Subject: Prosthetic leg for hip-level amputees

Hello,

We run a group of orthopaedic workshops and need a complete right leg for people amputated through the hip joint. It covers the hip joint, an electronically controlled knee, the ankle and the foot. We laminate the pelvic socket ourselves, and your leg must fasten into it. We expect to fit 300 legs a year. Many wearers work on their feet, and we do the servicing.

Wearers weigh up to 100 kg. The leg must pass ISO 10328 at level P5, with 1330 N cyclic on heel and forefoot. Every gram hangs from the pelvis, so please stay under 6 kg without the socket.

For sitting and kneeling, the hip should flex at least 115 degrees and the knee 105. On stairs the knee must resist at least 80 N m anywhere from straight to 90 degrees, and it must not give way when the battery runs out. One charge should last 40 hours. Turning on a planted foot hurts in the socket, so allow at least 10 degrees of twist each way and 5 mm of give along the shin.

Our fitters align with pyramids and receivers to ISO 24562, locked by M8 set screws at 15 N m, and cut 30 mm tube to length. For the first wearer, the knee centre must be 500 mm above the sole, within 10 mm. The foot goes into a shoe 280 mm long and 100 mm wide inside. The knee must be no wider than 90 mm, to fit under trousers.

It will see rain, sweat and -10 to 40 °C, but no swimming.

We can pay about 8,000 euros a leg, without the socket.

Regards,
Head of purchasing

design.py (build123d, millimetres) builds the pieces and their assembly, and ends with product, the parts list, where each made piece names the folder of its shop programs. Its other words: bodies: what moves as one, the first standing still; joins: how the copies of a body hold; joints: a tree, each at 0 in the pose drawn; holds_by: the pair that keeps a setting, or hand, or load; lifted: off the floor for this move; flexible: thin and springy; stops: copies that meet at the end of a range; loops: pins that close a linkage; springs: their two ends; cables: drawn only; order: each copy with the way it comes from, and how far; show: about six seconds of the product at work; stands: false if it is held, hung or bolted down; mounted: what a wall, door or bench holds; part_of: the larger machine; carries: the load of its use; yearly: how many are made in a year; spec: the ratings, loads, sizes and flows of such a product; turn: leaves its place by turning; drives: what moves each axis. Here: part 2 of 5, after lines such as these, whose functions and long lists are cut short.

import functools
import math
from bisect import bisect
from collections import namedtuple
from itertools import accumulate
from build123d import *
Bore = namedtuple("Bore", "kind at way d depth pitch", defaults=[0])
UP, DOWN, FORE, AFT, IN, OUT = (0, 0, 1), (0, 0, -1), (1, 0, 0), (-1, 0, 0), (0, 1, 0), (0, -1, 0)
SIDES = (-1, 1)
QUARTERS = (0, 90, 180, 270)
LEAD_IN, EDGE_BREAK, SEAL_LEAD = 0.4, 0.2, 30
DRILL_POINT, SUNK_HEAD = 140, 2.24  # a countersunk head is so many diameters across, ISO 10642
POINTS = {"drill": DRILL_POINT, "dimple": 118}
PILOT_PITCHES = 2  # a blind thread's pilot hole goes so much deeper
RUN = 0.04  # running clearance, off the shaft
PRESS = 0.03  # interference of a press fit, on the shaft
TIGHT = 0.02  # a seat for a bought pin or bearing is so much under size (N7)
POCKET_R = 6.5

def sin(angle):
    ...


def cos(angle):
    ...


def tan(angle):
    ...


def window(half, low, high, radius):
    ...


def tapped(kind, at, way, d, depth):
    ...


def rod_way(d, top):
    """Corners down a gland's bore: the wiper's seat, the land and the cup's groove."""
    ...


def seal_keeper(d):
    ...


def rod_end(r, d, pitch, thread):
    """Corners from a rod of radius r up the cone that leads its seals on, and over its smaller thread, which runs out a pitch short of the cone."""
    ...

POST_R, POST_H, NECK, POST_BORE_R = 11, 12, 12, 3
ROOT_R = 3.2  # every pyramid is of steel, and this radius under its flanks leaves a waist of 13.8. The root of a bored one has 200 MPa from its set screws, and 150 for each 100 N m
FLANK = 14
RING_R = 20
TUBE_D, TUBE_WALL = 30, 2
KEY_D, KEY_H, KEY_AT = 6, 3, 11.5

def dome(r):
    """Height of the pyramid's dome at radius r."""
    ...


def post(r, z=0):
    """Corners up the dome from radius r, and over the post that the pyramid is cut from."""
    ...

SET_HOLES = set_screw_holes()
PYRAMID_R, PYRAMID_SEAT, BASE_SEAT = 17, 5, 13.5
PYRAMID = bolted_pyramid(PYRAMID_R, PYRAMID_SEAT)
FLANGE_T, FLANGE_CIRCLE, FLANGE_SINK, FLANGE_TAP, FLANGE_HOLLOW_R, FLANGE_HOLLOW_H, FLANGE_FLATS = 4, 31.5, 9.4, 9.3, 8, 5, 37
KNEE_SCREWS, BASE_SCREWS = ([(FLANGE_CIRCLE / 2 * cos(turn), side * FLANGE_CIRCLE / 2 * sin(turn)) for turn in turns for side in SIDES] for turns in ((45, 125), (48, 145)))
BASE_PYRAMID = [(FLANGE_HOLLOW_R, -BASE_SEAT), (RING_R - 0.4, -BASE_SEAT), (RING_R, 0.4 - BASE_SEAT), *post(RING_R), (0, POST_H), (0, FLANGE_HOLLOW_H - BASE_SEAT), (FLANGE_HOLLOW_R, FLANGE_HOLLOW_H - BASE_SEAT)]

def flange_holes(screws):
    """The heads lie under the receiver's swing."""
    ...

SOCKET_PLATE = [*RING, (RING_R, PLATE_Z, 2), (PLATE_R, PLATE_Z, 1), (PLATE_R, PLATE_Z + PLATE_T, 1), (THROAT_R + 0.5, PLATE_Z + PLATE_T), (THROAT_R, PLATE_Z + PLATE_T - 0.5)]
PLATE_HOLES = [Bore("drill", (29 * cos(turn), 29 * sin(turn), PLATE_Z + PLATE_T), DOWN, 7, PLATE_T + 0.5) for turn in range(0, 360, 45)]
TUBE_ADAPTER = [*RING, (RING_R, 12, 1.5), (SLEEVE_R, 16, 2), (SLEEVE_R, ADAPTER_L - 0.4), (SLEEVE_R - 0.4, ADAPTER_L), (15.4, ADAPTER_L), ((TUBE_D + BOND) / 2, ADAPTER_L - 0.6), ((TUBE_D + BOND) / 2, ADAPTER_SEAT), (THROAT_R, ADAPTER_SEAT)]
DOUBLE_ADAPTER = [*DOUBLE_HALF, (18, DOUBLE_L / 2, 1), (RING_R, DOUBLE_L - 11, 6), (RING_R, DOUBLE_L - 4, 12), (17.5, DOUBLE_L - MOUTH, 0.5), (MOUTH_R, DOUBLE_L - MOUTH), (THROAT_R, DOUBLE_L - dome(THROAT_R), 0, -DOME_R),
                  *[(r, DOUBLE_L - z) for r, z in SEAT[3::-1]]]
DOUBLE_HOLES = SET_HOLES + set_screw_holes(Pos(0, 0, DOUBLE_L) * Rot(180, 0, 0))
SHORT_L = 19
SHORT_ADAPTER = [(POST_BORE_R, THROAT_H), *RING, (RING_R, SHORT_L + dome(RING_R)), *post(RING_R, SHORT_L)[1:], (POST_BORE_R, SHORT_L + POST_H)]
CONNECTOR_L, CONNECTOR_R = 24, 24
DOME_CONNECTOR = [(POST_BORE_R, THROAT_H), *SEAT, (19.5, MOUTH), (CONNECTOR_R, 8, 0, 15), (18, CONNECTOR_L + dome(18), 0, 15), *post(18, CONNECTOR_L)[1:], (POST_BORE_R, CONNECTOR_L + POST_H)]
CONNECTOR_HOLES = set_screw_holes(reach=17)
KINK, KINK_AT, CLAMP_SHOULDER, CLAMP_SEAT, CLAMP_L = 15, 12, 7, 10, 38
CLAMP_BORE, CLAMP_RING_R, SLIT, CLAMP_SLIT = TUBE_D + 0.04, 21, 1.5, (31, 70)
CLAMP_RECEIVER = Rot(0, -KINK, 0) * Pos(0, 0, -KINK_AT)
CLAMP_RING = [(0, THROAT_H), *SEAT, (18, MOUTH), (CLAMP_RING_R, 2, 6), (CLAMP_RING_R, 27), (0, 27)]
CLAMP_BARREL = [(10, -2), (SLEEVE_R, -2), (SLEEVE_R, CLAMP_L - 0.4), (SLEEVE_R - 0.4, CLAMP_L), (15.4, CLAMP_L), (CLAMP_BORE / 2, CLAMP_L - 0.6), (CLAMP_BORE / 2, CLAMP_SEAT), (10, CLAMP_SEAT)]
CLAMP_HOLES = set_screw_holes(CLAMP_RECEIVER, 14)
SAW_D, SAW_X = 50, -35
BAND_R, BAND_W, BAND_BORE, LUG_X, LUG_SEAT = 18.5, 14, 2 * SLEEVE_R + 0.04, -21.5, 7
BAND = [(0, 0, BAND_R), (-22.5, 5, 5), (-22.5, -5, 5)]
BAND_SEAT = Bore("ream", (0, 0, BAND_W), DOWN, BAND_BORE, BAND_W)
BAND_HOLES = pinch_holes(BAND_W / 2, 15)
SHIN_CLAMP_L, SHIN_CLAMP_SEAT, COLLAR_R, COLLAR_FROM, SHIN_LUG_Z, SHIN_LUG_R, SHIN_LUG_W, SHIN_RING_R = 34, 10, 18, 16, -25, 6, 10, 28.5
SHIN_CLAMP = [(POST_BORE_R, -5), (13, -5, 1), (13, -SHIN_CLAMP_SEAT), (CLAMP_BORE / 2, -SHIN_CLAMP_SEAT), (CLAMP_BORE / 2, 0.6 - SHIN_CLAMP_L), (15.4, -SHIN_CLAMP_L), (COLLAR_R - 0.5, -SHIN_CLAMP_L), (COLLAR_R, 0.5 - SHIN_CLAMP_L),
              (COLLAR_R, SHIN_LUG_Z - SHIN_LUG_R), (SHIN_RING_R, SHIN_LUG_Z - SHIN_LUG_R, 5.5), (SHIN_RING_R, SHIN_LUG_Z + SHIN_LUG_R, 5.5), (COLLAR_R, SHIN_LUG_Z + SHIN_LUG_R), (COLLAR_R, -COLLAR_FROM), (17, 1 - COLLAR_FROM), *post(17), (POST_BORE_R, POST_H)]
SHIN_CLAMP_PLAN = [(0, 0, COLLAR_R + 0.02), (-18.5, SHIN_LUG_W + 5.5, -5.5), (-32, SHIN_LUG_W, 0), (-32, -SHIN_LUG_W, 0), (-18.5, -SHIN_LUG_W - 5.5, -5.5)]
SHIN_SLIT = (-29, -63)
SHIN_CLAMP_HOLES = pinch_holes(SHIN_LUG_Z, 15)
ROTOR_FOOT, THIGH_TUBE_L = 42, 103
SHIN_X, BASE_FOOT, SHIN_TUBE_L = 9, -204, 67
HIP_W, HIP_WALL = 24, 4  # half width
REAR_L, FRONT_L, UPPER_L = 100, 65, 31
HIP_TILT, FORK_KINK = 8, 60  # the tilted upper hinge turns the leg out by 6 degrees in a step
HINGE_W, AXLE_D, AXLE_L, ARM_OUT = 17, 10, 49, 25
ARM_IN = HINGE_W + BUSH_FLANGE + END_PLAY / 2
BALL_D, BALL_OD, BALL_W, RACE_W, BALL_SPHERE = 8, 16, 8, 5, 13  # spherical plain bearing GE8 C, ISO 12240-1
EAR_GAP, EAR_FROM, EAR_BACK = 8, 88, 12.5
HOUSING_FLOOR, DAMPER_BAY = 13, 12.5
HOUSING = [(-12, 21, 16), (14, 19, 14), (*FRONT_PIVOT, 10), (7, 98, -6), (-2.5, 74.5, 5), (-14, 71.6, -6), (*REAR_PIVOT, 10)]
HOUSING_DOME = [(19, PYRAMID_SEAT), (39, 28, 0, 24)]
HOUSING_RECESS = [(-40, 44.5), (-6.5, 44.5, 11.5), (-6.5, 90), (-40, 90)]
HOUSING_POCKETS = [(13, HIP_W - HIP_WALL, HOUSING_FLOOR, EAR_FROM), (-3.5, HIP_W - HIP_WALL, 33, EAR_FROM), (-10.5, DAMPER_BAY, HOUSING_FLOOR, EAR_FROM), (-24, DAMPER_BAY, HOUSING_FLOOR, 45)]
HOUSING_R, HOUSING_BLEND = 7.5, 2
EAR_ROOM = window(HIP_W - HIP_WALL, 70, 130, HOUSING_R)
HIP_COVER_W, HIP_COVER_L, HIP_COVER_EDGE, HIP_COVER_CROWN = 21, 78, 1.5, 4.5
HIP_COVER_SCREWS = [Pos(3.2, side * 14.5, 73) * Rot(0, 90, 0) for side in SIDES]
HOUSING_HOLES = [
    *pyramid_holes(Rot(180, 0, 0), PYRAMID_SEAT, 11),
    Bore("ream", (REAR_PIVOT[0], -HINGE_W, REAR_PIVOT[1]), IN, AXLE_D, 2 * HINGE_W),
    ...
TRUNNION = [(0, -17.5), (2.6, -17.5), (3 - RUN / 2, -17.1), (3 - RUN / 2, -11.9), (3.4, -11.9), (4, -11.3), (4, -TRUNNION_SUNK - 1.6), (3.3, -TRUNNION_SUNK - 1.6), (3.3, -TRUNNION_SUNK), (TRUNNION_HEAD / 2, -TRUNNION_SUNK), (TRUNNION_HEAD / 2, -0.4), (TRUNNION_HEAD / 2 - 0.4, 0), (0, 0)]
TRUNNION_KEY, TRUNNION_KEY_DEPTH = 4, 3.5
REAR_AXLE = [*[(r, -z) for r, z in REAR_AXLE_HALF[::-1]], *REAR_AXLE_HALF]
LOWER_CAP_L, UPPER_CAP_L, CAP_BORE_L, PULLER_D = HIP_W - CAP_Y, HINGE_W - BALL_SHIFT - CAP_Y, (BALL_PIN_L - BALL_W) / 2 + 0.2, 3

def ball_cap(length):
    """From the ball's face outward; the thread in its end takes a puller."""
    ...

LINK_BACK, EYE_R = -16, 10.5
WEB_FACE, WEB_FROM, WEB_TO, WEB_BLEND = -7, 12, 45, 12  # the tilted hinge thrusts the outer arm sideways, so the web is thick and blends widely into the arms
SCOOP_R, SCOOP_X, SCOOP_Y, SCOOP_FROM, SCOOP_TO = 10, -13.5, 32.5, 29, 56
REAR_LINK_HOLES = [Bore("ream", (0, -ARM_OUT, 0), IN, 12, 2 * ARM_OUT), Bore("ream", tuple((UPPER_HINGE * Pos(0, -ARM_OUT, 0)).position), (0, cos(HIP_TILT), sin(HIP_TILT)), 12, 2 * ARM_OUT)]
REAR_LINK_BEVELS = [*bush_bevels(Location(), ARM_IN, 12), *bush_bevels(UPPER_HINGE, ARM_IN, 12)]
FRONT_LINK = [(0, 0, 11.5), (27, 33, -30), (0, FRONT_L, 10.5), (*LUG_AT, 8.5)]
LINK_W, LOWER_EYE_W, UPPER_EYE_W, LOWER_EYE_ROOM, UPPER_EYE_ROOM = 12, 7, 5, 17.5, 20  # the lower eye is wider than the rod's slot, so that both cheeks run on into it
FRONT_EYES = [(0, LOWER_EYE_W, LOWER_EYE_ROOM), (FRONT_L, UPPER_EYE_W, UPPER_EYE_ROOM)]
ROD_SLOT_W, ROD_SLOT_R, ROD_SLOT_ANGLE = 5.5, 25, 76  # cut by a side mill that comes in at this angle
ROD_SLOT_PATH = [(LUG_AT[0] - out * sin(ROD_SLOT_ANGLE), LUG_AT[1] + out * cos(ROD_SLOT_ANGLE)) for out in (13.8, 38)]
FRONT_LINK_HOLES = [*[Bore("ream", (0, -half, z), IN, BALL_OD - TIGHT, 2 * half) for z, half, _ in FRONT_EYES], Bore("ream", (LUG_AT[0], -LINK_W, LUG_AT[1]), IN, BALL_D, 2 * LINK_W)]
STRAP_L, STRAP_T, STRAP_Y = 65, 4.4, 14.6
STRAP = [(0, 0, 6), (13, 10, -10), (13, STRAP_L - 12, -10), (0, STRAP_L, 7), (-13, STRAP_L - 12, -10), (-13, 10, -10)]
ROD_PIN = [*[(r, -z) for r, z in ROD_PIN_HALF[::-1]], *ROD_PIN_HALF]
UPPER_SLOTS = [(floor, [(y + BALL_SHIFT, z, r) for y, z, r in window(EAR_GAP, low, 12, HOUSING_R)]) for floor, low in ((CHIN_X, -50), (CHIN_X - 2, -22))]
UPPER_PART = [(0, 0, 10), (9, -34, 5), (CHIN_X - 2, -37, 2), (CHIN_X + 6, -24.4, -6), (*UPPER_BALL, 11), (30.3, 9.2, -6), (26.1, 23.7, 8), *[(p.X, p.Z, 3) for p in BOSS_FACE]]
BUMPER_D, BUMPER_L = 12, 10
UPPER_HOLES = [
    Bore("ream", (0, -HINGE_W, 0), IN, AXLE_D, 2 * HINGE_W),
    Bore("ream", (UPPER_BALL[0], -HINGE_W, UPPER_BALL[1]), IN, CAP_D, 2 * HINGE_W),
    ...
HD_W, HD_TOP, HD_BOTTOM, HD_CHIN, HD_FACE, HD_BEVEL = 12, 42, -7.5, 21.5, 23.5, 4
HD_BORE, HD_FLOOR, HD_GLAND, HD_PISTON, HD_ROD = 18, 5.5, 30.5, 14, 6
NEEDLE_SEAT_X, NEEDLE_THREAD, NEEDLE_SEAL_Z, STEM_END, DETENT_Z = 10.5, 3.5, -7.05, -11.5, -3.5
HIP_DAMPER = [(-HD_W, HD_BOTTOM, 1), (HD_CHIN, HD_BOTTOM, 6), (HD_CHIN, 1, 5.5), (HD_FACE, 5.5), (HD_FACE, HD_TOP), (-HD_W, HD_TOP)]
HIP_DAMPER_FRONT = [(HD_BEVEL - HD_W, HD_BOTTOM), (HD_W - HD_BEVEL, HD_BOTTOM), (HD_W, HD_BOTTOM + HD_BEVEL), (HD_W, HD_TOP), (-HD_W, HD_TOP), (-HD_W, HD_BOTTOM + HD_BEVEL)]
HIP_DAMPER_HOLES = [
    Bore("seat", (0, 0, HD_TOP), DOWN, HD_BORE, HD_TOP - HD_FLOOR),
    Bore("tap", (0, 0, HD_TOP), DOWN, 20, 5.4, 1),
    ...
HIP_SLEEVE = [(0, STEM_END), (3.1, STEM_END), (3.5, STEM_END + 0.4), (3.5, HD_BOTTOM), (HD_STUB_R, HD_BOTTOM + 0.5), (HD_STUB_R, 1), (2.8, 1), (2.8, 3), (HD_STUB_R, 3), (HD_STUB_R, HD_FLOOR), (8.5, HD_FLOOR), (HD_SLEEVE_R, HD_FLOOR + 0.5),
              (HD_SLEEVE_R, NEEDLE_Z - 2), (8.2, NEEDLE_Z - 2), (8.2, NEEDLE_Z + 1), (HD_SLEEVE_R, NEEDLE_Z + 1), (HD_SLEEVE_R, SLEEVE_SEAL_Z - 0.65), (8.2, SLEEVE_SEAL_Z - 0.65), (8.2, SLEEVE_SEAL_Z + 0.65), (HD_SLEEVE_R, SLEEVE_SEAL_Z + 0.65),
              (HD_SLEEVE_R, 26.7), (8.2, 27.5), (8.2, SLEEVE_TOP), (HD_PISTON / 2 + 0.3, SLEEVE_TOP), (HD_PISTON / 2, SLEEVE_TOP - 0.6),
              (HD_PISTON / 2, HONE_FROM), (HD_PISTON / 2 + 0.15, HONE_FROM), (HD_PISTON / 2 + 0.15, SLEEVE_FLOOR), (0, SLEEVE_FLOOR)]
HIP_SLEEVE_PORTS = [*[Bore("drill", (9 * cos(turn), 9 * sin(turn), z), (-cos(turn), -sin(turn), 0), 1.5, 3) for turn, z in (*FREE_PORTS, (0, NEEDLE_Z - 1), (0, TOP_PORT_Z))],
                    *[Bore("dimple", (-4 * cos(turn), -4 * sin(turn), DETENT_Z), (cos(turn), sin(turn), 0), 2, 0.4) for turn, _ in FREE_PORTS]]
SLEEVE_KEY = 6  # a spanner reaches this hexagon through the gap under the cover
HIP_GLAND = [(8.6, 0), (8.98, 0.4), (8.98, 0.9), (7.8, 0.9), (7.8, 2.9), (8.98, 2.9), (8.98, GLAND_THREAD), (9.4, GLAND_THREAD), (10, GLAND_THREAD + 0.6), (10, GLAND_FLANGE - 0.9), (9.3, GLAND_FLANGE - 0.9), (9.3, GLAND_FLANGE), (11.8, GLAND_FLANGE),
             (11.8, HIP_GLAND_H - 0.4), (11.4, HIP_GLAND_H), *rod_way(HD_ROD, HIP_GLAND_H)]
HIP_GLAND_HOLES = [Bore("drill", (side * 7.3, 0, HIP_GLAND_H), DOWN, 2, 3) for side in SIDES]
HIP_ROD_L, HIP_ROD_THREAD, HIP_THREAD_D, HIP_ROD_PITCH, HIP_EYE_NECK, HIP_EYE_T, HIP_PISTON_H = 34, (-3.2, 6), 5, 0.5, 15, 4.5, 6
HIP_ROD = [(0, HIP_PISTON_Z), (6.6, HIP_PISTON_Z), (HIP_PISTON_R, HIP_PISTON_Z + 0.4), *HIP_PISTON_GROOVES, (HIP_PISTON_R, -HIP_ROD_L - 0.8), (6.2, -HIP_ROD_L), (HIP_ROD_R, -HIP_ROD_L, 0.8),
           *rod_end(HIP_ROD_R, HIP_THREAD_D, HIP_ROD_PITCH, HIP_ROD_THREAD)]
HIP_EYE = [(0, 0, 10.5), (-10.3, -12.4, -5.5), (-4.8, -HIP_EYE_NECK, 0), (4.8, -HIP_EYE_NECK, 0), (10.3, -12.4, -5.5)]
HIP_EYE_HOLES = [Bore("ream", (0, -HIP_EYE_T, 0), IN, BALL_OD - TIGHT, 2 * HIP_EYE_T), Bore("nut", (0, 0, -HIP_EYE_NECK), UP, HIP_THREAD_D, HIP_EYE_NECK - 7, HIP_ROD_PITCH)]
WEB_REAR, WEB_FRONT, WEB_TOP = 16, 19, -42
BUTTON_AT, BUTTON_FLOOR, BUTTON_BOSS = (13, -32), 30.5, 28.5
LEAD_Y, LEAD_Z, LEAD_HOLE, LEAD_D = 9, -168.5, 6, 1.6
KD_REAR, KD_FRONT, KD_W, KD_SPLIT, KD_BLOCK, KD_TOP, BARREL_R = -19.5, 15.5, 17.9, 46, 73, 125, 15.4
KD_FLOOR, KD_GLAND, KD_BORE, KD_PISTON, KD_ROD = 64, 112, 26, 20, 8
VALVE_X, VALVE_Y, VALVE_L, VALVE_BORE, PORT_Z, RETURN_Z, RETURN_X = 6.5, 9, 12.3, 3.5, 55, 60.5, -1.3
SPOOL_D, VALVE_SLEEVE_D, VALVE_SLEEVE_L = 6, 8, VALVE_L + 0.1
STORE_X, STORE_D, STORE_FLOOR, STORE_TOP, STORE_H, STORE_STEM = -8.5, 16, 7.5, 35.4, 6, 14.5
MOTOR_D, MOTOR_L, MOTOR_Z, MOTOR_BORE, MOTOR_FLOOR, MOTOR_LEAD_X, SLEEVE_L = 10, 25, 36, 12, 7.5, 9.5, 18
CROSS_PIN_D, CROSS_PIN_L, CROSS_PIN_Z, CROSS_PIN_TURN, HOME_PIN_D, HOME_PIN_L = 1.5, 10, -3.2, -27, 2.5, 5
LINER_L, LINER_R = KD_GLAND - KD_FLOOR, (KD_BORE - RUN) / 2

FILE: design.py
LINER = [(KD_PISTON / 2, 0), (LINER_R - 0.4, 0), (LINER_R, 0.4), (LINER_R, 2.5), (11.5, 4.5), (11.5, LINER_L - 3.2), (LINER_R, LINER_L - 1.2), (LINER_R, LINER_L), (KD_PISTON / 2 + 0.5, LINER_L), (KD_PISTON / 2, LINER_L - 1)]
LINER_PORTS = [Bore("drill", (13 * cos(turn), 13 * sin(turn), LINER_L - 3), (-cos(turn), -sin(turn), 0), 2.5, 4) for turn in QUARTERS]
KNEE_GLAND_H = KD_TOP - KD_GLAND
KNEE_GLAND = [(12.5, 0), (12.98, 0.6), (12.98, 1.4), (11.4, 1.4), (11.4, 4.05), (12.98, 4.05), (12.98, 7.2), (13.4, 7.2), (14, 7.8), (14, KNEE_GLAND_H - 0.5), (13.5, KNEE_GLAND_H), *rod_way(KD_ROD, KNEE_GLAND_H)]
BLEED_Y, BLEED_D, BLEED_BALL, BLEED_SCREW_L = 9.3, 1.5, 3, 4  # the bleed screw presses a ball on the mouth of its way
BLEED_THREAD = tapped("tap", (0, BLEED_Y, KNEE_GLAND_H), DOWN, 4, 5.1)
KNEE_GLAND_HOLES = [*[Bore("drill", (side * 9.5, 0, KNEE_GLAND_H), DOWN, 3, 4) for side in SIDES], BLEED_THREAD, Bore("drill", BLEED_THREAD.at, DOWN, BLEED_D, KNEE_GLAND_H + 0.5)]
GLIDE_W, GLIDE_DEPTH = 2.2, 2.45  # groove for a PTFE piston seal, ISO 7425-1 light series
# Rod and piston are one piece, and run in a bronze liner. The fine thread has no neck or shoulder, and is locked in the eye by a nut: 203 MPa at 6.3 kN, and 74 at 40 N m of extension damping.
KNEE_ROD_L, KNEE_ROD_THREAD, KNEE_THREAD_D, KNEE_ROD_PITCH, KNEE_EYE_NECK, KNEE_EYE_T, KNEE_PISTON_H = 57, (-3.2, 8), 7, 0.75, 14, 6, 8
KNEE_ROD_R, KNEE_PISTON_R, KNEE_PISTON_Z = (KD_ROD - 0.02) / 2, (KD_PISTON - 0.06) / 2, -KNEE_ROD_L - KNEE_PISTON_H
KNEE_GLIDE_Z = KNEE_PISTON_Z + 1.8
KNEE_ROD = [(0, KNEE_PISTON_Z), (9.5, KNEE_PISTON_Z), (KNEE_PISTON_R, KNEE_PISTON_Z + 0.5), (KNEE_PISTON_R, KNEE_GLIDE_Z), (KD_PISTON / 2 - GLIDE_DEPTH, KNEE_GLIDE_Z), (KD_PISTON / 2 - GLIDE_DEPTH, KNEE_GLIDE_Z + GLIDE_W),
            (KNEE_PISTON_R, KNEE_GLIDE_Z + GLIDE_W), (KNEE_PISTON_R, -KNEE_ROD_L - 2.8), (9, -KNEE_ROD_L - 2.3), (9, -KNEE_ROD_L), (KNEE_ROD_R, -KNEE_ROD_L, 1.5), *rod_end(KNEE_ROD_R, KNEE_THREAD_D, KNEE_ROD_PITCH, KNEE_ROD_THREAD)]
KNEE_EYE = [(0, 0, 8.5), (-11.5, -9, -6), (-5.5, -KNEE_EYE_NECK, 0), (5.5, -KNEE_EYE_NECK, 0), (11.5, -9, -6)]
KNEE_EYE_HOLES = [Bore("ream", (0, -KNEE_EYE_T, 0), IN, 10, 2 * KNEE_EYE_T), Bore("nut", (0, 0, -KNEE_EYE_NECK), UP, KNEE_THREAD_D, KNEE_EYE_NECK - 3.4, KNEE_ROD_PITCH)]
STORE_R, STORE_GROOVE_R = (STORE_D - 0.1) / 2, STORE_D / 2 - 1.2
STORE_PISTON = [(0, -STORE_H - STORE_STEM), (5, -STORE_H - STORE_STEM), (5.5, 0.5 - STORE_H - STORE_STEM), (5.5, -STORE_H), (STORE_R - 0.4, -STORE_H), (STORE_R, 0.4 - STORE_H), (STORE_R, -4.5), (STORE_GROOVE_R, -4.5),
                (STORE_GROOVE_R, -2.5), (STORE_R, -2.5), (STORE_R, -0.4), (STORE_R - 0.4, 0), (0, 0)]
SPRING_OD, SPRING_WIRE, SPRING_COILS, SPRING_FREE, SPRING_FITTED = 15.2, 1.5, 5.25, 40, STORE_TOP - STORE_H - STORE_FLOOR
# A valve's z = 0 is the face between cylinder and base. Its windows are open as drawn and shut at 43 degrees. Behind each, a V-notch that tapers to nothing meters the stance, and shuts at 85:
# under 100 N m the knee sinks by 80 degrees a second with the valve at 60, by 30 at 70 and by 4 at 80.
# It turns in a hardened sleeve, which is honed after its ports are drilled. The sleeve's groove leads the port's pressure to the far side, so that it doesn't push the valve aside.
# The valve's upper groove centres it; the lower one drains what leaks before it reaches the seal.
# Its springy cross pin lies in the coupler's slot without play, and meets the home pin at 90 degrees: there the controller zeroes the motor's sensor at each start.
VALVE_R, STUB_R, STUB_END = (SPOOL_D - 0.008) / 2, 1.5, -4.8
WINDOW_D, WINDOW_AT, DRAIN_AT, VALVE_SEAL_Z = 2.2, PORT_Z - KD_SPLIT, 3.25, 1.55
NOTCH_SHUT, NOTCH_ANGLE, NOTCH_THROW, NOTCH_SWEEP = 85, 60, 0.65, 48  # a notch's root is an arc whose centre lies NOTCH_THROW off the axis
NOTCH_TIP, NOTCH_R = math.degrees(math.asin(WINDOW_D / SPOOL_D)) - NOTCH_SHUT, math.hypot(VALVE_R, NOTCH_THROW)
NOTCHES = [Rot(0, 0, NOTCH_TIP + turn) * Pos(0, -NOTCH_THROW, WINDOW_AT) * Rot(0, 0, math.degrees(math.atan2(NOTCH_THROW, VALVE_R))) for turn in (0, 180)]  # at that centre, x toward the tip
VALVE_GROOVES = [(2.2, VALVE_SEAL_Z, 1.3), (2.6, DRAIN_AT, 0.7), (2.6, 6.2, 0.6)]  # floor, middle, width
VALVE = [(0, STUB_END), (STUB_R - 0.3, STUB_END), (STUB_R, STUB_END + 0.3), (STUB_R, 0), (VALVE_R, 0),
         *[corner for r, z, wide in VALVE_GROOVES for corner in ((VALVE_R, z - wide / 2), (r, z - wide / 2), (r, z + wide / 2), (VALVE_R, z + wide / 2))], (VALVE_R, VALVE_L - 0.6), (2.7, VALVE_L), (VALVE_BORE / 2, VALVE_L), (VALVE_BORE / 2, 2.7), (0, 2.7)]
VALVE_WINDOW = [Bore("drill", (-3, 0, WINDOW_AT), FORE, WINDOW_D, 6.5), Bore("drill", (0, 3, DRAIN_AT), OUT, 1, 2),
                Bore("drill", (-2 * cos(CROSS_PIN_TURN), -2 * sin(CROSS_PIN_TURN), CROSS_PIN_Z), (cos(CROSS_PIN_TURN), sin(CROSS_PIN_TURN), 0), CROSS_PIN_D, 4)]
VALVE_SLEEVE_R = (VALVE_SLEEVE_D + PRESS) / 2  # its fit alone seals the port's oil from the motor's bore
VALVE_SLEEVE = [(SPOOL_D / 2 + 0.3, 0), (VALVE_SLEEVE_R, 0), (VALVE_SLEEVE_R, WINDOW_AT - 0.45), (3.7, WINDOW_AT - 0.45), (3.7, WINDOW_AT + 0.45), (VALVE_SLEEVE_R, WINDOW_AT + 0.45),
                (VALVE_SLEEVE_R, VALVE_SLEEVE_L - 0.4), (3.8, VALVE_SLEEVE_L), (SPOOL_D / 2, VALVE_SLEEVE_L), (SPOOL_D / 2, 0.6)]
VALVE_PORTS = [Bore("drill", (-VALVE_SLEEVE_R - 0.1, 0, WINDOW_AT), FORE, WINDOW_D, VALVE_SLEEVE_D + 0.5)]
COUPLER_R, COUPLER_TOP, COUPLER_SLOT_W, COUPLER_SLOT_Z, COUPLER_SCREW_Z = 3.7, -1.4, CROSS_PIN_D, -4.2, -7.3
COUPLER = [(1, -9.5), (COUPLER_R - 0.3, -9.5), (COUPLER_R, -9.2), (COUPLER_R, COUPLER_TOP - 0.3), (COUPLER_R - 0.3, COUPLER_TOP), (STUB_R + 0.1, COUPLER_TOP), (STUB_R + 0.1, -5), (1, -5)]
COUPLER_HOLES = [tapped("nut", (0, 4, COUPLER_SCREW_Z), OUT, 2, 8)]
GRIP, SQUEEZE = 0.1, 0.3  # a sleeve is drawn so far into what it holds, and a seal so far
MOTOR_SLEEVE = [(MOTOR_D / 2 - GRIP, 0), (MOTOR_BORE / 2 - 0.3, 0), (MOTOR_BORE / 2 + GRIP, 0.6), (MOTOR_BORE / 2 + GRIP, SLEEVE_L), (MOTOR_D / 2 + 0.3, SLEEVE_L), (MOTOR_D / 2 - GRIP, SLEEVE_L - 0.4)]
GROMMET = [(LEAD_D / 2, WEB_REAR - WEB_FRONT), (LEAD_HOLE / 2 - 0.3, WEB_REAR - WEB_FRONT), (LEAD_HOLE / 2 + SQUEEZE, -2), (LEAD_HOLE / 2 + SQUEEZE, 0), (4, 0), (4, 1), (LEAD_D / 2, 1)]

# Knee covers. Rows of the skin: z, back, front, half width.
KNEE_SKIN = [(-193, -26, 35, 30), (-170, -29, 37, 31.5), (-145, -30.5, 38.5, 33), (-120, -30.5, 40, 34), (-90, -33, 40.5, 35), (-65, -29, 40.5, 34.5), (-44, -23, 40, 33.5), (-28, -27, 41, 34),
             (-14, -35, 44, 37.5), (0, -38, 46, 39), (12, -36, 45, 38.5), (22, -31, 42, 37), (30, -23, 37, 34), (35, -14, 32, 29.5), (38, 0, 25, 22)]
KNEE_FULLNESS, COVER_WALL, COVER_FLOOR, COVER_DRAFT, SEAM, PANEL_T = 4.2, 2.5, 2, 1, 0.4, 1
BACK_OPEN_TO, CAP_FROM, CAP_NOTCH, EAR_T = -80, -66, 24, 2.5
KNEEL_RISE, KNEEL_BORDER, KNEEL_FROM = 0.6, 3.5, -56  # the pad to kneel on, inside a plain border
KNEEL_BEAD, RIB_GAP, RIB_DEPTH, RIB_PITCH, RIB_TURN, RIBS_TO = 1.5, 1.4, 0.45, 4, 5, 45  # inside a bead, its ribs lie level below the knee's axis and fan out above it
FRONT_SEAM_Z, FRONT_SEAM_W = -172, 0.8  # a groove across the front cover's foot
SCOOP, SCOOP_PIVOT, SCOOP_FADE = [(*BUTTON_AT, 12), (-45, -22, 1), (-45, -78, 1)], -24, 2  # the hollow round the button, which fades out downward
PANEL = [(-21, -111, 1), (-24, -128, 20), (-19, -148, 20), (-8, -190.5, 1), (28.5, -190.5, 1), (26, -106, 1)]

# Ball plunger, power button and charging socket, from their data sheets.
PLUNGER_D = 4  # thread, M
PLUNGER_L = 9  # body length, without the nose
PLUNGER_NOSE = 2.5  # ball diameter
PLUNGER_S = 0.8  # stroke; the nose stands out as far
PLUNGER_SLOT = 0.6  # screwdriver slot's width; 0 with a hexagon socket
PLUNGER_HEX = 0  # hexagon socket across flats; 0 with a slot
PLUNGER_DEEP = 0.7  # depth of the slot or socket
BUTTON_BARREL = 12  # barrel thread, major diameter
BUTTON_HEAD = 14  # head diameter
BUTTON_HEAD_H = 1.5  # head height
BUTTON_BUTTON = 9  # button diameter
BUTTON_RAISE = 0.3  # how far the button stands above the head
BUTTON_TRAVEL = 1.5  # button travel
BUTTON_THREAD_L = 12  # threaded length behind the panel's front
BUTTON_DEPTH = 18  # depth behind the panel's front, without the tabs
BUTTON_TABS = [[-2.5, 0], [2.5, 0]]  # tabs' places, x and y
BUTTON_TAB_L = 5  # tab length
BUTTON_NUT = 14  # nut across flats
BUTTON_PANEL = 2  # panel thickness for which the nut is drawn
BUTTON_RING = []  # diameter of the light ring, on lit sizes
SOCKET_PIN = 1.3  # centre pin
SOCKET_MOUTH = 3.9  # opening for the plug
SOCKET_FLANGE = 10.2  # flange diameter
SOCKET_FLANGE_H = 1.5  # flange height
SOCKET_NECK = 8  # major diameter of the neck's thread
SOCKET_FLATS = 7.3  # across the neck's two flats
SOCKET_LEN = 12  # neck length behind the panel's front
SOCKET_DEEP = 9  # depth that the plug enters
SOCKET_PANEL = 2  # panel thickness as drawn
SOCKET_NUT = 10  # nut, across flats
SOCKET_NUT_H = 2  # nut height
SOCKET_TAGS = [[0, 0], [0, -2.6], [0, 2.6]]  # solder tags, as [x, y]: centre pin, sleeve, switch
SOCKET_TAG = [1.6, 0.3, 5]  # tag: width, thickness, length

# ---------------------------------------------------------------- ankle and foot
SHOCK, TWIST, CELL_PRELOAD = 6, 15, 0.4
# 1330 N on the forefoot is 200 N m: 190 MPa in the shaft, 295 in its fillet, and 24 MPa on each bush.
SHAFT_D, SHAFT_FILLET, SHAFT_HOLLOW, SHAFT_HOLLOW_TO, CELL_NECK_R = 22, 3, 12, -38, 22.5
SPIGOT_R, SPIGOT_FLATS = 19, 34  # both spigots are hexagons with turned corners, which key the rubber
HEAD_FLANGE, HEAD_SPIGOT, STOP_PIN_Z, SHAFT_END, ADAPTER_Z = -7.5, -19, -79, -84.5, -91
STOP_PIN_D, STOP_PIN_L, HEAD_DOME_R = 6, 36, 18
TORSION_HEAD = [(0, SHAFT_HOLLOW_TO + SHAFT_HOLLOW / 2 / tan(DRILL_POINT / 2)), (SHAFT_HOLLOW / 2, SHAFT_HOLLOW_TO), (SHAFT_HOLLOW / 2, SHAFT_END), (SHAFT_D / 2 - 0.6, SHAFT_END), ((SHAFT_D - RUN) / 2, SHAFT_END + 1),
                ((SHAFT_D - RUN) / 2, HEAD_SPIGOT, SHAFT_FILLET), (SPIGOT_R - 1, HEAD_SPIGOT), (SPIGOT_R, HEAD_SPIGOT + 1), (SPIGOT_R, HEAD_FLANGE), (CELL_NECK_R, HEAD_FLANGE, 0.5), (CELL_NECK_R, dome(HEAD_DOME_R), 1.5), *post(HEAD_DOME_R), (0, POST_H)]
TORSION_HEAD_HOLES = [Bore("ream", (0, SHAFT_D / 2, STOP_PIN_Z), OUT, STOP_PIN_D - TIGHT, SHAFT_D)]
NECK_TOP, SPIGOT_TOP = 25, 36  # on the foot adapter, from its underside
GUIDE_R, GUIDE_BORE, GUIDE_MOUTH, GUIDE_TOP, STOP_ROOF = 16, 25, 1.6, HEAD_SPIGOT - SHOCK - ADAPTER_Z, STOP_PIN_Z + STOP_PIN_D / 2 - ADAPTER_Z
SHAFT_BUSH_L = 10
SHAFT_BUSHES_Z = (STOP_ROOF + 0.5, GUIDE_TOP - SHAFT_FILLET - SHAFT_BUSH_L)
CELL_FROM, BELLY_FROM = ADAPTER_Z + NECK_TOP, ADAPTER_Z + SPIGOT_TOP - 1
BAND_CLAMP_W, BELLY_TO, BEAD_R, CELL_BORE_R = 7, HEAD_SPIGOT + 1, 23.6, GUIDE_R + 0.8
BAND_CLAMPS_Z = (BELLY_TO, BELLY_FROM - BAND_CLAMP_W)
TORSION_CELL = [(CELL_BORE_R, CELL_FROM), (BEAD_R, CELL_FROM, 1), (BEAD_R, BAND_CLAMPS_Z[1], 0.5), (CELL_NECK_R, BAND_CLAMPS_Z[1]), (CELL_NECK_R, BELLY_FROM), (CELL_NECK_R, BELLY_TO, 0, 34), (CELL_NECK_R, BELLY_TO + BAND_CLAMP_W),
                (BEAD_R, BELLY_TO + BAND_CLAMP_W, 0.5), (BEAD_R, HEAD_FLANGE + CELL_PRELOAD, 1), (CELL_BORE_R, HEAD_FLANGE + CELL_PRELOAD)]
CELL_SEATS = [(CELL_FROM, ADAPTER_Z + SPIGOT_TOP), (HEAD_SPIGOT, HEAD_FLANGE + CELL_PRELOAD)]
ADAPTER_PLAN = [(-28, -23, 14), (42, -23, 14), (42, 23, 14), (-28, 23, 14)]
ADAPTER_FLARE = [(46, 13), (22, 18, 6.5), (22, NECK_TOP)]
FOOT_BOLTS_X, FOOT_TAPS = (-20, 22), (15, 12.9)
FOOT_ADAPTER = [(GUIDE_BORE / 2, 0), (ADAPTER_FLARE[0][0], 0), *ADAPTER_FLARE, (SPIGOT_R, NECK_TOP), (SPIGOT_R, SPIGOT_TOP - 1), (SPIGOT_R - 1, SPIGOT_TOP), (GUIDE_R, SPIGOT_TOP, 1), (GUIDE_R, GUIDE_TOP - LEAD_IN), (GUIDE_R - LEAD_IN, GUIDE_TOP),
                (GUIDE_BORE / 2 + GUIDE_MOUTH, GUIDE_TOP), (GUIDE_BORE / 2, GUIDE_TOP - GUIDE_MOUTH)]
ADAPTER_HOLES = [*[tapped("tap", (x, 0, 0), UP, 8, depth) for x, depth in zip(FOOT_BOLTS_X, FOOT_TAPS)],
                 *[Bore("drill", (0, side * 23, STOP_ROOF - STOP_PIN_D / 2), (0, -side, 0), STOP_PIN_D + 0.5, 4) for side in SIDES]]  # the stop pin is pressed in through one, and driven out through the other

# The foot's origin is under the shin
# The keel is a leaf that narrows with its moment, and is free from the adapter's nose to the toe bolts. The heel's load goes through the sole spring into the foam wedge.
# 1330 N at the toe bolts bend it by 11 mm and 8 degrees: 7 J, at 770 MPa.
ANKLE_H, KEEL_BACK, KEEL_T, KEEL_R, KEEL_CREST, KEEL_LANDING, KEEL_END = 66, -30, 5, 15, 54, 52, 20
HEEL_AT, SOLE_W, SOLE_T, TOE_RISE = (-54, 10), 22, 6.5, 7
HEEL, TOE = Pos(HEEL_AT[0], 0, HEEL_AT[1]), Pos(184, 0, 15) * Rot(0, -TOE_RISE, 0)  # the ends of the sole spring's underside


def on_toe(back, up):
    return tuple((TOE * Pos(-back, 0, up)).position)[::2]


KEEL_UNDER, KEEL_MID, SOLE_TOP = ANKLE_H - KEEL_T, ANKLE_H - KEEL_T / 2, HEEL_AT[1] + SOLE_T
KEEL_FALL, KEEL_RUN = 65, 4  # slopes of the instep and of the run to the toe
KEEL_BENDS = (-KEEL_FALL, KEEL_FALL - KEEL_RUN, KEEL_RUN + TOE_RISE)
KEEL_HALVES, KEEL_CORNERS = (23, 23, 17.5, 13, 13), (12, 0, 0, 0, 5)  # half width and corner radius at the back, at each bend and at the tip


def keel_straights():
    """Lengths of the keel's four straights, between its bends."""
    x, z = on_toe(KEEL_LANDING, SOLE_T + KEEL_T / 2)
    ahead, down = x - KEEL_CREST, KEEL_MID - z
    fall, run = (down * cos(KEEL_RUN) - ahead * sin(KEEL_RUN)) / sin(KEEL_BENDS[1]), (ahead * sin(KEEL_FALL) - down * cos(KEEL_FALL)) / sin(KEEL_BENDS[1])
    taken = [(KEEL_R + KEEL_T / 2) * tan(abs(bend) / 2) for bend in (0, *KEEL_BENDS, 0)]
    return [length - taken[k] - taken[k + 1] for k, length in enumerate((KEEL_CREST - KEEL_BACK, fall, run, KEEL_LANDING - KEEL_END))]


SOLE = [HEEL_AT, (40, HEEL_AT[1], 150), (*on_toe(88, 0), 124), on_toe(0, 0), on_toe(0, SOLE_T), (*on_toe(87, SOLE_T), 118), (40, SOLE_TOP, 156), (HEEL_AT[0], SOLE_TOP)]
SOLE_ENDS = [(HEEL, -1, 20), (TOE, 1, 16)]  # place, way, corner radius
TOE_BOLTS_Y, TOE_BOLT_BACK, TOE_SPLIT, TOE_SPLIT_L = (-6.5, 6.5), 31, 5, 17
WEDGE_W = 20
HEEL_WEDGE = [(-44.5, SOLE_TOP), (8, SOLE_TOP), (13, KEEL_UNDER), (KEEL_BACK, KEEL_UNDER)]
WEDGE_POCKET = Bore("dimple", (FOOT_BOLTS_X[0], 0, KEEL_UNDER), DOWN, 15, 5)  # for the heel bolt's head
# Rows of the shell: x, outer side, inner side, sole, top, fullness above and below its widest line.
FOOT_MID = 20
FOOT_SKIN = [(-69, -32, 32, 6, 108, 3.2, 4.5), (-25, -33, 32, 6.5, 112, 3.2, 4.5), (10, -35, 32, 6.5, 110, 3.2, 4.5), (35, -38, 33, 5, 99, 2.9, 4.5), (56, -41, 35, 3, 85, 2.6, 4.5), (84, -44, 39, 1, 65, 2.4, 4.5),
             (114, -46, 43, 0, 50, 2.3, 4), (144, -44, 45, 3, 40, 2.5, 4), (165, -37, 45, 6, 36, 2.8, 3.5), (181, -25, 44, 9, 34, 2.8, 3), (192, -9, 42, 12, 32, 2.6, 2.6), (199, 10, 38, 15, 28, 2.3, 2.3), (202, 21, 32, 18, 23, 2, 2)]
HEEL_ROUND, SHELL_WALL, SOLID_TOES, SHELL_CATCH = 33, 2.3, 180, 9  # pockets in the shell take this much of each end of the sole spring
RIM = [(-80, 85), (-15, 74, 200), (25, 77, 120), (56, 86), (70, 130), (-80, 130)]
TOE_GAPS = [((150, 17), (197, 17)), ((150, 1), (193, 0)), ((146, -14), (183, -16)), ((140, -28), (170, -31))]
NAILS = [(189, 29, 14, 16), (188, 8.5, 8, 8), (181, -7.5, 8, 8), (171, -21.5, 7, 7), (156, -35, 6, 5)]  # x, y, length, width
NAIL_SUNK, LIP_RISE, LIP_H, SOLE_SEAM, SOLE_SEAM_X = 0.5, 0.7, 3, 0.4, (-50, 140)


# ---------------------------------------------------------------- sketches and features
def side_plane(y=0):
    return Plane((0, y, 0), (1, 0, 0), OUT)


def front_plane(x=0):
    return Plane((x, 0, 0), (0, 1, 0), FORE)


def edges_of(corners):
    """The lines and arcs round a list of corners, in order."""
    corners = [(*c, 0, 0)[:4] for c in corners]
    points, ends = [Vector(u, v) for u, v, *_ in corners], []
    for k, here in enumerate(points):
        radius, back, on = corners[k][2], (points[k - 1] - here).normalized(), (points[(k + 1) % len(points)] - here).normalized()
        half = back.get_angle(on) / 2
        reach = radius / tan(half) if radius else 0
        ends.append((here + back * reach, here + (back + on).normalized() * (radius / sin(half) - radius) if radius else None, here + on * reach))
    edges = []
    for k, (arrive, middle, leave) in enumerate(ends):
        start, bow = ends[k - 1][2], corners[k][3]
        chord = arrive - start
        if bow:
            rise = math.copysign(abs(bow) - math.sqrt(bow**2 - chord.length**2 / 4), bow)
            edges.append(Edge.make_three_point_arc(start, (start + arrive) / 2 + Vector(chord.Y, -chord.X).normalized() * rise, arrive))
        elif chord.length > 1e-6:
            edges.append(Edge.make_line(start, arrive))
        if middle:
            edges.append(Edge.make_three_point_arc(arrive, middle, leave))
    return edges


def sketch(edges, plane):
    with BuildSketch(plane) as shape:
        make_face(edges)
    return shape.sketch


def outline(corners, plane=Plane.XZ):
    return sketch(edges_of(corners), plane)


def belt(circles, plane=Plane.XZ):
    """The outline that runs anticlockwise round a list of circles."""
    pairs = list(zip(circles, circles[1:] + circles[:1]))
    heading = [math.atan2(b[1] - a[1], b[0] - a[0]) - math.asin((b[2] - a[2]) / math.dist(a[:2], b[:2])) for a, b in pairs]
    spot = lambda c, t: (c[0] + c[2] * math.sin(t), c[1] - c[2] * math.cos(t))
    edges = []
    for k, (a, b) in enumerate(pairs):
        if a[2]:
            way = math.copysign(1, a[2])
            sweep = way * (way * (heading[k] - heading[k - 1]) % math.tau)
            edges.append(Edge.make_three_point_arc(*(spot(a, heading[k - 1] + sweep * f) for f in (0, 0.5, 1))))
        edges.append(Edge.make_line(spot(a, heading[k]), spot(b, heading[k])))
    return sketch(edges, plane)


def along(at, way):
    return Location(Plane(origin=at, z_dir=way))


def rod(at, way, d, length, mode=Mode.ADD):
    with Locations(along(at, way)):
        Cylinder(d / 2, length, align=(Align.CENTER, Align.CENTER, Align.MIN), mode=mode)


def block(x, y, z, mode=Mode.ADD):
    with Locations((min(x), min(y), min(z))):
        Box(abs(x[1] - x[0]), abs(y[1] - y[0]), abs(z[1] - z[0]), align=Align.MIN, mode=mode)


def pilot(hole):
    """Diameter and depth of the hole that is drilled for a thread."""
    return round(hole.d - hole.pitch + 0.001, 1 if hole.d > 3 else 2), hole.depth + PILOT_PITCHES * hole.pitch


def drill(holes):
    for hole in holes:
        r, depth = hole.d / 2, hole.depth
        mouth = [(0, 0), (r + LEAD_IN, 0), (r, LEAD_IN)] if hole.kind in ("ream", "seat", "mouth") else [(0, 0), (r, 0)]
        if hole.kind == "sunk":
            mouth, end = [(0, 0), (SUNK_HEAD * r, 0), (r + 0.25, (SUNK_HEAD - 1) * r - 0.25)], [(r + 0.25, depth), (0, depth)]
        elif hole.kind in ("cone", "bevel"):
            mouth, end = [(0, 0), (r + depth * tan(SEAL_LEAD if hole.kind == "cone" else 45), 0)], [(r, depth), (0, depth)]
        elif hole.kind == "tap":
            core, deep = pilot(hole)
            end = [(r, depth), (core / 2, depth), (core / 2, deep), (0, deep + (core / 2 / tan(DRILL_POINT / 2) if core < 13 else 0))]
        else:
            end = [(r, depth), (0, depth + (r / tan(POINTS[hole.kind] / 2) if hole.kind in POINTS else 0))]
        axis = Plane(origin=hole.at, z_dir=hole.way)
        revolve(outline(mouth + end, Plane(axis.origin, axis.x_dir, -axis.y_dir)), Axis(hole.at, hole.way), mode=Mode.SUBTRACT)


def flank_cut(z, turn):
    """What is cut away beside one flank of the post whose foot is at z."""
    return outline([(NECK / 2, z, ROOT_R), (POST_R + 1, z), (POST_R + 1, z + POST_H + 1), (NECK / 2 + (POST_H + 1) * tan(FLANK), z + POST_H + 1)], Plane.XZ.rotated((0, 0, turn)))


def cut_pyramid(z=0):
    for turn in QUARTERS:
        extrude(flank_cut(z, turn), POST_R + 1, both=True, mode=Mode.SUBTRACT)


def hexagon(across):
    return [(across / 2 / cos(30) * cos(turn), across / 2 / cos(30) * sin(turn)) for turn in range(0, 360, 60)]


def cut_hexagon(z, across, depth):
    """A key socket from height z, downward if depth is negative."""
    extrude(outline(hexagon(across), Plane.XY.offset(z)), depth, dir=UP, mode=Mode.SUBTRACT)


def cut_flats(across, low, high):
    """Mills a hexagon on what is round."""
    for turn in range(0, 360, 60):
        extrude(outline(window(across / 2, across / 2, across, 0), Plane.XY.offset(low).rotated((0, 0, turn))), high - low, dir=UP, mode=Mode.SUBTRACT)


def turned(profile, holes=(), pyramid=None):
    with BuildPart() as piece:
        revolve(outline(profile), Axis.Z)
        if pyramid is not None:
            cut_pyramid(pyramid)
        drill(holes)
    return piece.part


def ring(bore, outside, low, high):
    return turned([(bore / 2, low), (outside / 2, low), (outside / 2, high), (bore / 2, high)])


# ---------------------------------------------------------------- sculpted skins
def section(x, y0, y1, z0, z1, above, below, mid, draft=0):
    """A rounded outline across X, widest at the height mid, from where it leans in by the draft. Fullness 2 is an ellipse, 6 nearly square."""
    y, half, edges = (y0 + y1) / 2, (y1 - y0) / 2, []
    for high, power in ((z1 - mid, above), (z0 - mid, below)):
        turns = [k * math.pi / 400 for k in range(401)]
        fine = [Vector(x, y + half * math.copysign(abs(math.cos(t)) ** (2 / power), math.cos(t)), mid + high * (abs(math.sin(t)) ** (2 / power) if 0 < k < 400 else 0)) for k, t in enumerate(turns)]
        fine = [p - Vector(0, (p.Y - y) / half * abs(p.Z - mid) * tan(draft), 0) for p in fine]
        run = [0, *accumulate((b - a).length for a, b in zip(fine, fine[1:]))]
        spots = [(bisect(run, s := run[-1] * k / 12) - 1, s) for k in range(1, 12)]
        points = [fine[0], *(fine[i] + (fine[i + 1] - fine[i]) * ((s - run[i]) / (run[i + 1] - run[i])) for i, s in spots), fine[-1]]
        ways = [Vector(0, -abs(high) * tan(draft), way * high).normalized() * (run[-1] / 12) for way in (1, -1)]
        edges.append(Edge.make_spline(points, ways, parameters=list(range(13)), scale=False))
    return Wire(edges)


def even(rows, count):
    """Rows at even steps, on curves that pass through the given ones and never overshoot them."""
    steps = [math.hypot(b[0] - a[0], max(abs(v - u) for u, v in zip(a[1:5], b[1:5]))) for a, b in zip(rows, rows[1:])]
    rates = [[(v - u) / h for u, v in zip(a, b)] for a, b, h in zip(rows, rows[1:], steps)]
    slopes = [rates[0], *([2 * p * q / (p + q) if p * q > 0 else 0 for p, q in zip(a, b)] for a, b in zip(rates, rates[1:])), rates[-1]]
    out = []
    for i in range(count):
        s, k = i * sum(steps) / (count - 1), 0
        while k < len(steps) - 1 and s > steps[k]:
            s, k = s - steps[k], k + 1
        t, h = s / steps[k], steps[k]
        out.append([(1 + 2 * t) * (1 - t) ** 2 * a + t * (1 - t) ** 2 * h * p + t * t * (3 - 2 * t) * b + t * t * (t - 1) * h * q for a, b, p, q in zip(rows[k], rows[k + 1], slopes[k], slopes[k + 1])])
    return out


@functools.cache
def knee_skin(inset=0):
    """The knee's outer body, or the body so far inside it."""
    top, floor = KNEE_SKIN[-1][0], KNEE_SKIN[0][0]
    height = lambda z: z * (top - inset) / top if z > 0 else z + (min(inset, COVER_FLOOR) - 0.1) * (z == floor)
    rows = [(height(z), back + inset, fore - inset, inset - half, half - inset, KNEE_FULLNESS, KNEE_FULLNESS) for z, back, fore, half in KNEE_SKIN]
    return Solid.make_loft([Plane((0, 0, 0), UP, IN) * section(*row, 0, COVER_DRAFT + 0.5) for row in even(rows, 34)])


def foot_rows(inset=0):
    first, last = FOOT_SKIN[0], FOOT_SKIN[-1][0]
    rows = [r for r in FOOT_SKIN if not inset or r[0] < last - 3 * inset]
    rise = lambda k, i: (rows[min(k + 1, len(rows) - 1)][i] - rows[max(k - 1, 0)][i]) / (rows[min(k + 1, len(rows) - 1)][0] - rows[max(k - 1, 0)][0])
    rows = [(r[0], *(r[i] + inset * math.hypot(1, rise(k, i)) * (1 if i % 2 else -1) for i in range(1, 5)), *r[5:]) for k, r in enumerate(rows)]
    _, y0, y1, z0, z1, above, below = rows[0]
    heel = [(first[0] + inset + (HEEL_ROUND - inset) * (1 - math.sqrt(1 - f * f)), y0 * f, y1 * f, FOOT_MID + (z0 - FOOT_MID) * f, FOOT_MID + (z1 - FOOT_MID) * f, above, below) for f in (0.12, 0.3, 0.5, 0.7, 0.87, 0.97, 1)]
    return even(heel + rows[1:], 40)


@functools.cache
def foot_skin(inset=0):
    return Solid.make_loft([section(*row, FOOT_MID) for row in foot_rows(inset)])


def foot_top(x, y):
    """Height of the shell's upper face."""
    rows = foot_rows()
    k = min(max(bisect([r[0] for r in rows], x), 1), len(rows) - 1)
    _, y0, y1, _, z1, power, _ = (a + (b - a) * (x - rows[k - 1][0]) / (rows[k][0] - rows[k - 1][0]) for a, b in zip(rows[k - 1], rows[k]))
    return FOOT_MID + (z1 - FOOT_MID) * max(1 - abs((2 * y - y0 - y1) / (y1 - y0)) ** power, 0) ** (1 / power)


def toe_gap(start, end):
    """The crease between two toes: it fades out toward the instep."""
    radius, circles = 2.5, []
    for f, depth in ((0, -0.4), (0.25, 0.5), (0.5, 0.9), (0.75, 1.2), (1, 1.5), (1.2, 1.5)):
        x, y = (a + (b - a) * f for a, b in zip(start, end))
        z = foot_top(x, y) + radius - depth if f <= 1 else circles[-1].center().Z - 4
        circles.append(Wire.make_circle(radius, Plane((x, y, z), IN, FORE)))
    return Solid.make_loft(circles)


# ---------------------------------------------------------------- adapters and tubes
def make_socket_plate():
    return turned(SOCKET_PLATE, SET_HOLES + PLATE_HOLES)


def pegged(profile, seat, holes=()):
    with BuildPart() as pyramid:
        revolve(outline(profile), Axis.Z)
        cut_pyramid()
        with Locations(*[(0, side * KEY_AT, -seat) for side in SIDES]):
            Cylinder((KEY_D - TIGHT) / 2, KEY_H, align=(Align.CENTER, Align.CENTER, Align.MAX))
        chamfer(pyramid.edges().group_by(Axis.Z)[0], EDGE_BREAK)
        drill(holes)
    return pyramid.part


def make_pyramid():
    return pegged(PYRAMID, PYRAMID_SEAT)


def make_base_pyramid():
    return pegged(BASE_PYRAMID, BASE_SEAT, flange_holes(BASE_SCREWS))


def make_knee_pyramid():
    with BuildPart() as pyramid:
        add(pegged(BASE_PYRAMID, BASE_SEAT, flange_holes(KNEE_SCREWS)))
        for side in SIDES:
            block((-RING_R, RING_R), (side * FLANGE_FLATS / 2, side * (RING_R + 1)), (-BASE_SEAT, 0), Mode.SUBTRACT)  # it turns between the frame's cheeks
    return pyramid.part


def make_tube_adapter():
    return turned(TUBE_ADAPTER, SET_HOLES)


def make_double_adapter():
    return turned(DOUBLE_ADAPTER, DOUBLE_HOLES)


def make_short_adapter():
    return turned(SHORT_ADAPTER, SET_HOLES, SHORT_L)

def make_dome_connector():
    return turned(DOME_CONNECTOR, CONNECTOR_HOLES, CONNECTOR_L)


def make_thigh_tube():
    return ring(TUBE_D - 2 * TUBE_WALL, TUBE_D, 0, THIGH_TUBE_L)


def make_shin_tube():
    return ring(TUBE_D - 2 * TUBE_WALL, TUBE_D, 0, SHIN_TUBE_L)


def cut_slit(travel):
    """The slitting saw's cut through the back wall, as its centre travels along z."""
    extrude(belt([(SAW_X, z, SAW_D / 2) for z in travel]), SLIT / 2, both=True, mode=Mode.SUBTRACT)


def make_angled_clamp():
    receiver = Plane(CLAMP_RECEIVER)
    with BuildPart() as clamp:
        revolve(outline(CLAMP_RING, Plane(receiver.origin, receiver.x_dir, OUT)), Axis(receiver.origin, receiver.z_dir))
        split(bisect_by=Plane.XY.offset(CLAMP_SHOULDER), keep=Keep.BOTTOM)
        revolve(outline([(u, max(v, CLAMP_SHOULDER)) for u, v in CLAMP_BARREL]), Axis.Z)
        rod((0, 0, CLAMP_BARREL[0][1]), UP, 2 * CLAMP_BARREL[0][0], CLAMP_SEAT - CLAMP_BARREL[0][1], Mode.SUBTRACT)
        cut_slit(CLAMP_SLIT)
        drill(CLAMP_HOLES)
    return clamp.part


def make_clamp_band():
    with BuildPart() as band:
        extrude(belt(BAND, Plane.XY), BAND_W)
        drill([BAND_SEAT])
        block((-30, -10), (-SLIT / 2, SLIT / 2), (0, BAND_W), Mode.SUBTRACT)
        drill(BAND_HOLES)
    return band.part


def make_shin_clamp():
    with BuildPart() as clamp:
        revolve(outline(SHIN_CLAMP), Axis.Z)
        extrude(belt(SHIN_CLAMP_PLAN, Plane.XY), 2 * SHIN_CLAMP_L, both=True, mode=Mode.INTERSECT)
        cut_pyramid()
        cut_slit(SHIN_SLIT)
        drill(SHIN_CLAMP_HOLES)
    return clamp.part


# ---------------------------------------------------------------- hip
def make_hip_housing():
    with BuildPart() as housing:
        extrude(belt(HOUSING), HIP_W, both=True)
        fillet(housing.faces().filter_by(Axis.Y).edges(), HOUSING_BLEND)
        revolve(outline([*HOUSING_DOME, (50, HOUSING_DOME[1][1]), (50, 0), (HOUSING_DOME[0][0], 0)]), Axis.Z, mode=Mode.SUBTRACT)
        for floor, half, low, high in HOUSING_POCKETS:
            extrude(outline(window(half, low, high, HOUSING_R), front_plane(floor)), 70, dir=FORE, mode=Mode.SUBTRACT)
        block((-40, 40), (-EAR_GAP, EAR_GAP), (EAR_FROM - 10, 120), Mode.SUBTRACT)
        extrude(outline(EAR_ROOM, front_plane(EAR_BACK)), 50, dir=AFT, mode=Mode.SUBTRACT)
        for side in SIDES:
            extrude(outline(HOUSING_RECESS, side_plane(side * HINGE_W)), HIP_W, dir=(0, side, 0), mode=Mode.SUBTRACT)
        drill(HOUSING_HOLES)
    return housing.part


def make_hip_cover():
    crown = (HIP_COVER_W**2 + (HIP_COVER_CROWN - HIP_COVER_EDGE) ** 2) / 2 / (HIP_COVER_CROWN - HIP_COVER_EDGE)
    with BuildPart() as cover:
        extrude(outline([(0, -HIP_COVER_W), (HIP_COVER_EDGE, -HIP_COVER_W), (HIP_COVER_EDGE, HIP_COVER_W, 0, crown), (0, HIP_COVER_W)], Plane.XY), HIP_COVER_L, dir=UP)
        extrude(outline(window(HIP_COVER_W - 0.1, 0.1, HIP_COVER_L - 0.1, 6), front_plane(-1)), 10, dir=FORE, mode=Mode.INTERSECT)
        extrude(outline(window(EAR_GAP + 1, EAR_FROM - 21, 100, 4), front_plane(-1)), 10, dir=FORE, mode=Mode.SUBTRACT)  # clears the front link
        extrude(outline(window(DAMPER_BAY + 0.5, 2.5, 45, 3), front_plane(-1)), 3, dir=FORE, mode=Mode.SUBTRACT)  # clears the damper
        extrude(outline(window(11, 12, 21, 4.4), front_plane(-1)), 10, dir=FORE, mode=Mode.SUBTRACT)  # the throttles are set through this window
        for side in SIDES:
            block((-2.5, 0.5), (side * 17.5, side * (HIP_W - HIP_WALL - 0.2)), (24, 56))  # lips between the walls
        for place in HIP_COVER_SCREWS:
            countersink(place, 3)
    return cover.part


def countersink(place, d, depth=16):
    head, top = SUNK_HEAD * d / 2 + 0.1, Plane(place)
    revolve(outline([(0, -depth), (0.54 * d, -depth), (0.57 * d, 0.57 * d - head), (head, 0), (head + 0.1, 4), (0, 4)], Plane(top.origin, top.x_dir, -top.y_dir)), Axis(top.origin, top.z_dir), mode=Mode.SUBTRACT)


def make_rear_link():
    def arm_y(y, z):
        return y if z <= FORK_KINK else y / cos(HIP_TILT) - (z - FORK_KINK) * tan(HIP_TILT)

    def across(half):
        bend = [FORK_KINK + (side * half / cos(HIP_TILT) - side * half) / tan(HIP_TILT) for side in SIDES]
        return [(-half, -20), (half, -20), (half, bend[1]), (arm_y(half, 130), 130), (arm_y(-half, 130), 130), (-half, bend[0])]

    with BuildPart() as link:
        for side in SIDES:
            eye = REAR_L + side * (ARM_IN + ARM_OUT) / 2 * sin(HIP_TILT)
            extrude(belt([(0, 0, EYE_R), (206, 50, -200), (0, eye, EYE_R), (LINK_BACK + 10, 55, 10), (LINK_BACK + 6, 8, 6)]), 40, dir=(0, side, 0))
        extrude(outline(across(ARM_OUT), front_plane()), 30, both=True, mode=Mode.INTERSECT)
        extrude(outline(across(ARM_IN), front_plane(WEB_FACE)), 30, dir=FORE, mode=Mode.SUBTRACT)
        extrude(outline(window(ARM_IN, -30, WEB_FROM, POCKET_R), front_plane(WEB_FACE)), 10, dir=AFT, mode=Mode.SUBTRACT)
        extrude(outline([(u, WEB_TO, WEB_BLEND) if v < 0 else (u, v) for u, v in across(ARM_IN)], front_plane(WEB_FACE)), 10, dir=AFT, mode=Mode.SUBTRACT)
        for side in SIDES:
            scoop = [(0, SCOOP_FROM - SCOOP_R), (SCOOP_R, SCOOP_FROM, 0, SCOOP_R), (SCOOP_R, SCOOP_TO), (0, SCOOP_TO + SCOOP_R, 0, SCOOP_R)]
            revolve(outline(scoop, Plane((SCOOP_X, side * SCOOP_Y, 0), (0, side, 0), (side, 0, 0))), Axis((SCOOP_X, side * SCOOP_Y, 0), UP), mode=Mode.SUBTRACT)
        drill(REAR_LINK_HOLES + REAR_LINK_BEVELS)
    return link.part


def make_front_link():
    with BuildPart() as link:
        extrude(belt(FRONT_LINK), LINK_W, both=True)
        for side in SIDES:
            for z, half, room in FRONT_EYES:
                rod((0, side * half, z), (0, side, 0), 2 * room, LINK_W, Mode.SUBTRACT)
        extrude(belt([(*spot, ROD_SLOT_R) for spot in ROD_SLOT_PATH]), ROD_SLOT_W, both=True, mode=Mode.SUBTRACT)
        drill(FRONT_LINK_HOLES)
    return link.part


def make_upper_part():
    with BuildPart() as upper:
        extrude(belt(UPPER_PART), HINGE_W, both=True)
        for floor, slot in UPPER_SLOTS:
            extrude(outline(slot, front_plane(floor)), 40, dir=FORE, mode=Mode.SUBTRACT)
        drill(UPPER_HOLES)
    return upper.part


def make_rear_axle():
    return turned(REAR_AXLE)


def make_lower_cap():
    return turned(ball_cap(LOWER_CAP_L))


def make_upper_cap():
    return turned(ball_cap(UPPER_CAP_L))


def make_rod_pin():
    return turned(ROD_PIN)


def make_trunnion():
    with BuildPart() as trunnion:
        revolve(outline(TRUNNION), Axis.Z)
        cut_hexagon(0, TRUNNION_KEY, -TRUNNION_KEY_DEPTH)
        drill([Bore("drill", (0, 0, 0), DOWN, TRUNNION_KEY, TRUNNION_KEY_DEPTH + 1)])
    return trunnion.part


def make_hip_spring():
    with BuildPart() as strap:
        extrude(belt(STRAP), STRAP_T / 2, both=True)
        drill([Bore("flat", (0, -STRAP_T, z), IN, d, 2 * STRAP_T) for z, d in ((0, 5), (STRAP_L, BALL_D))])
    return strap.part


def make_bumper():
    with BuildPart() as bumper:
        rod((0, 0, 0), UP, BUMPER_D, BUMPER_L)
    return bumper.part


def make_hip_damper_body():
    with BuildPart() as body:
        extrude(outline(HIP_DAMPER), HD_W, both=True)
        extrude(outline(HIP_DAMPER_FRONT, front_plane()), 30, both=True, mode=Mode.INTERSECT)
        drill(HIP_DAMPER_HOLES)
    return body.part


def make_hip_sleeve():
    with BuildPart() as sleeve:
        revolve(outline(HIP_SLEEVE), Axis.Z)
        cut_flats(SLEEVE_KEY, STEM_END, HD_BOTTOM)
        drill(HIP_SLEEVE_PORTS)
    return sleeve.part


def make_hip_gland():
    return turned(HIP_GLAND, HIP_GLAND_HOLES)


def make_hip_seal_keeper():
    return turned(seal_keeper(HD_ROD))


def make_hip_rod():
    return turned(HIP_ROD)


def make_hip_rod_eye():
    with BuildPart() as eye:
        extrude(belt(HIP_EYE), HIP_EYE_T, both=True)
        drill(HIP_EYE_HOLES)
    return eye.part
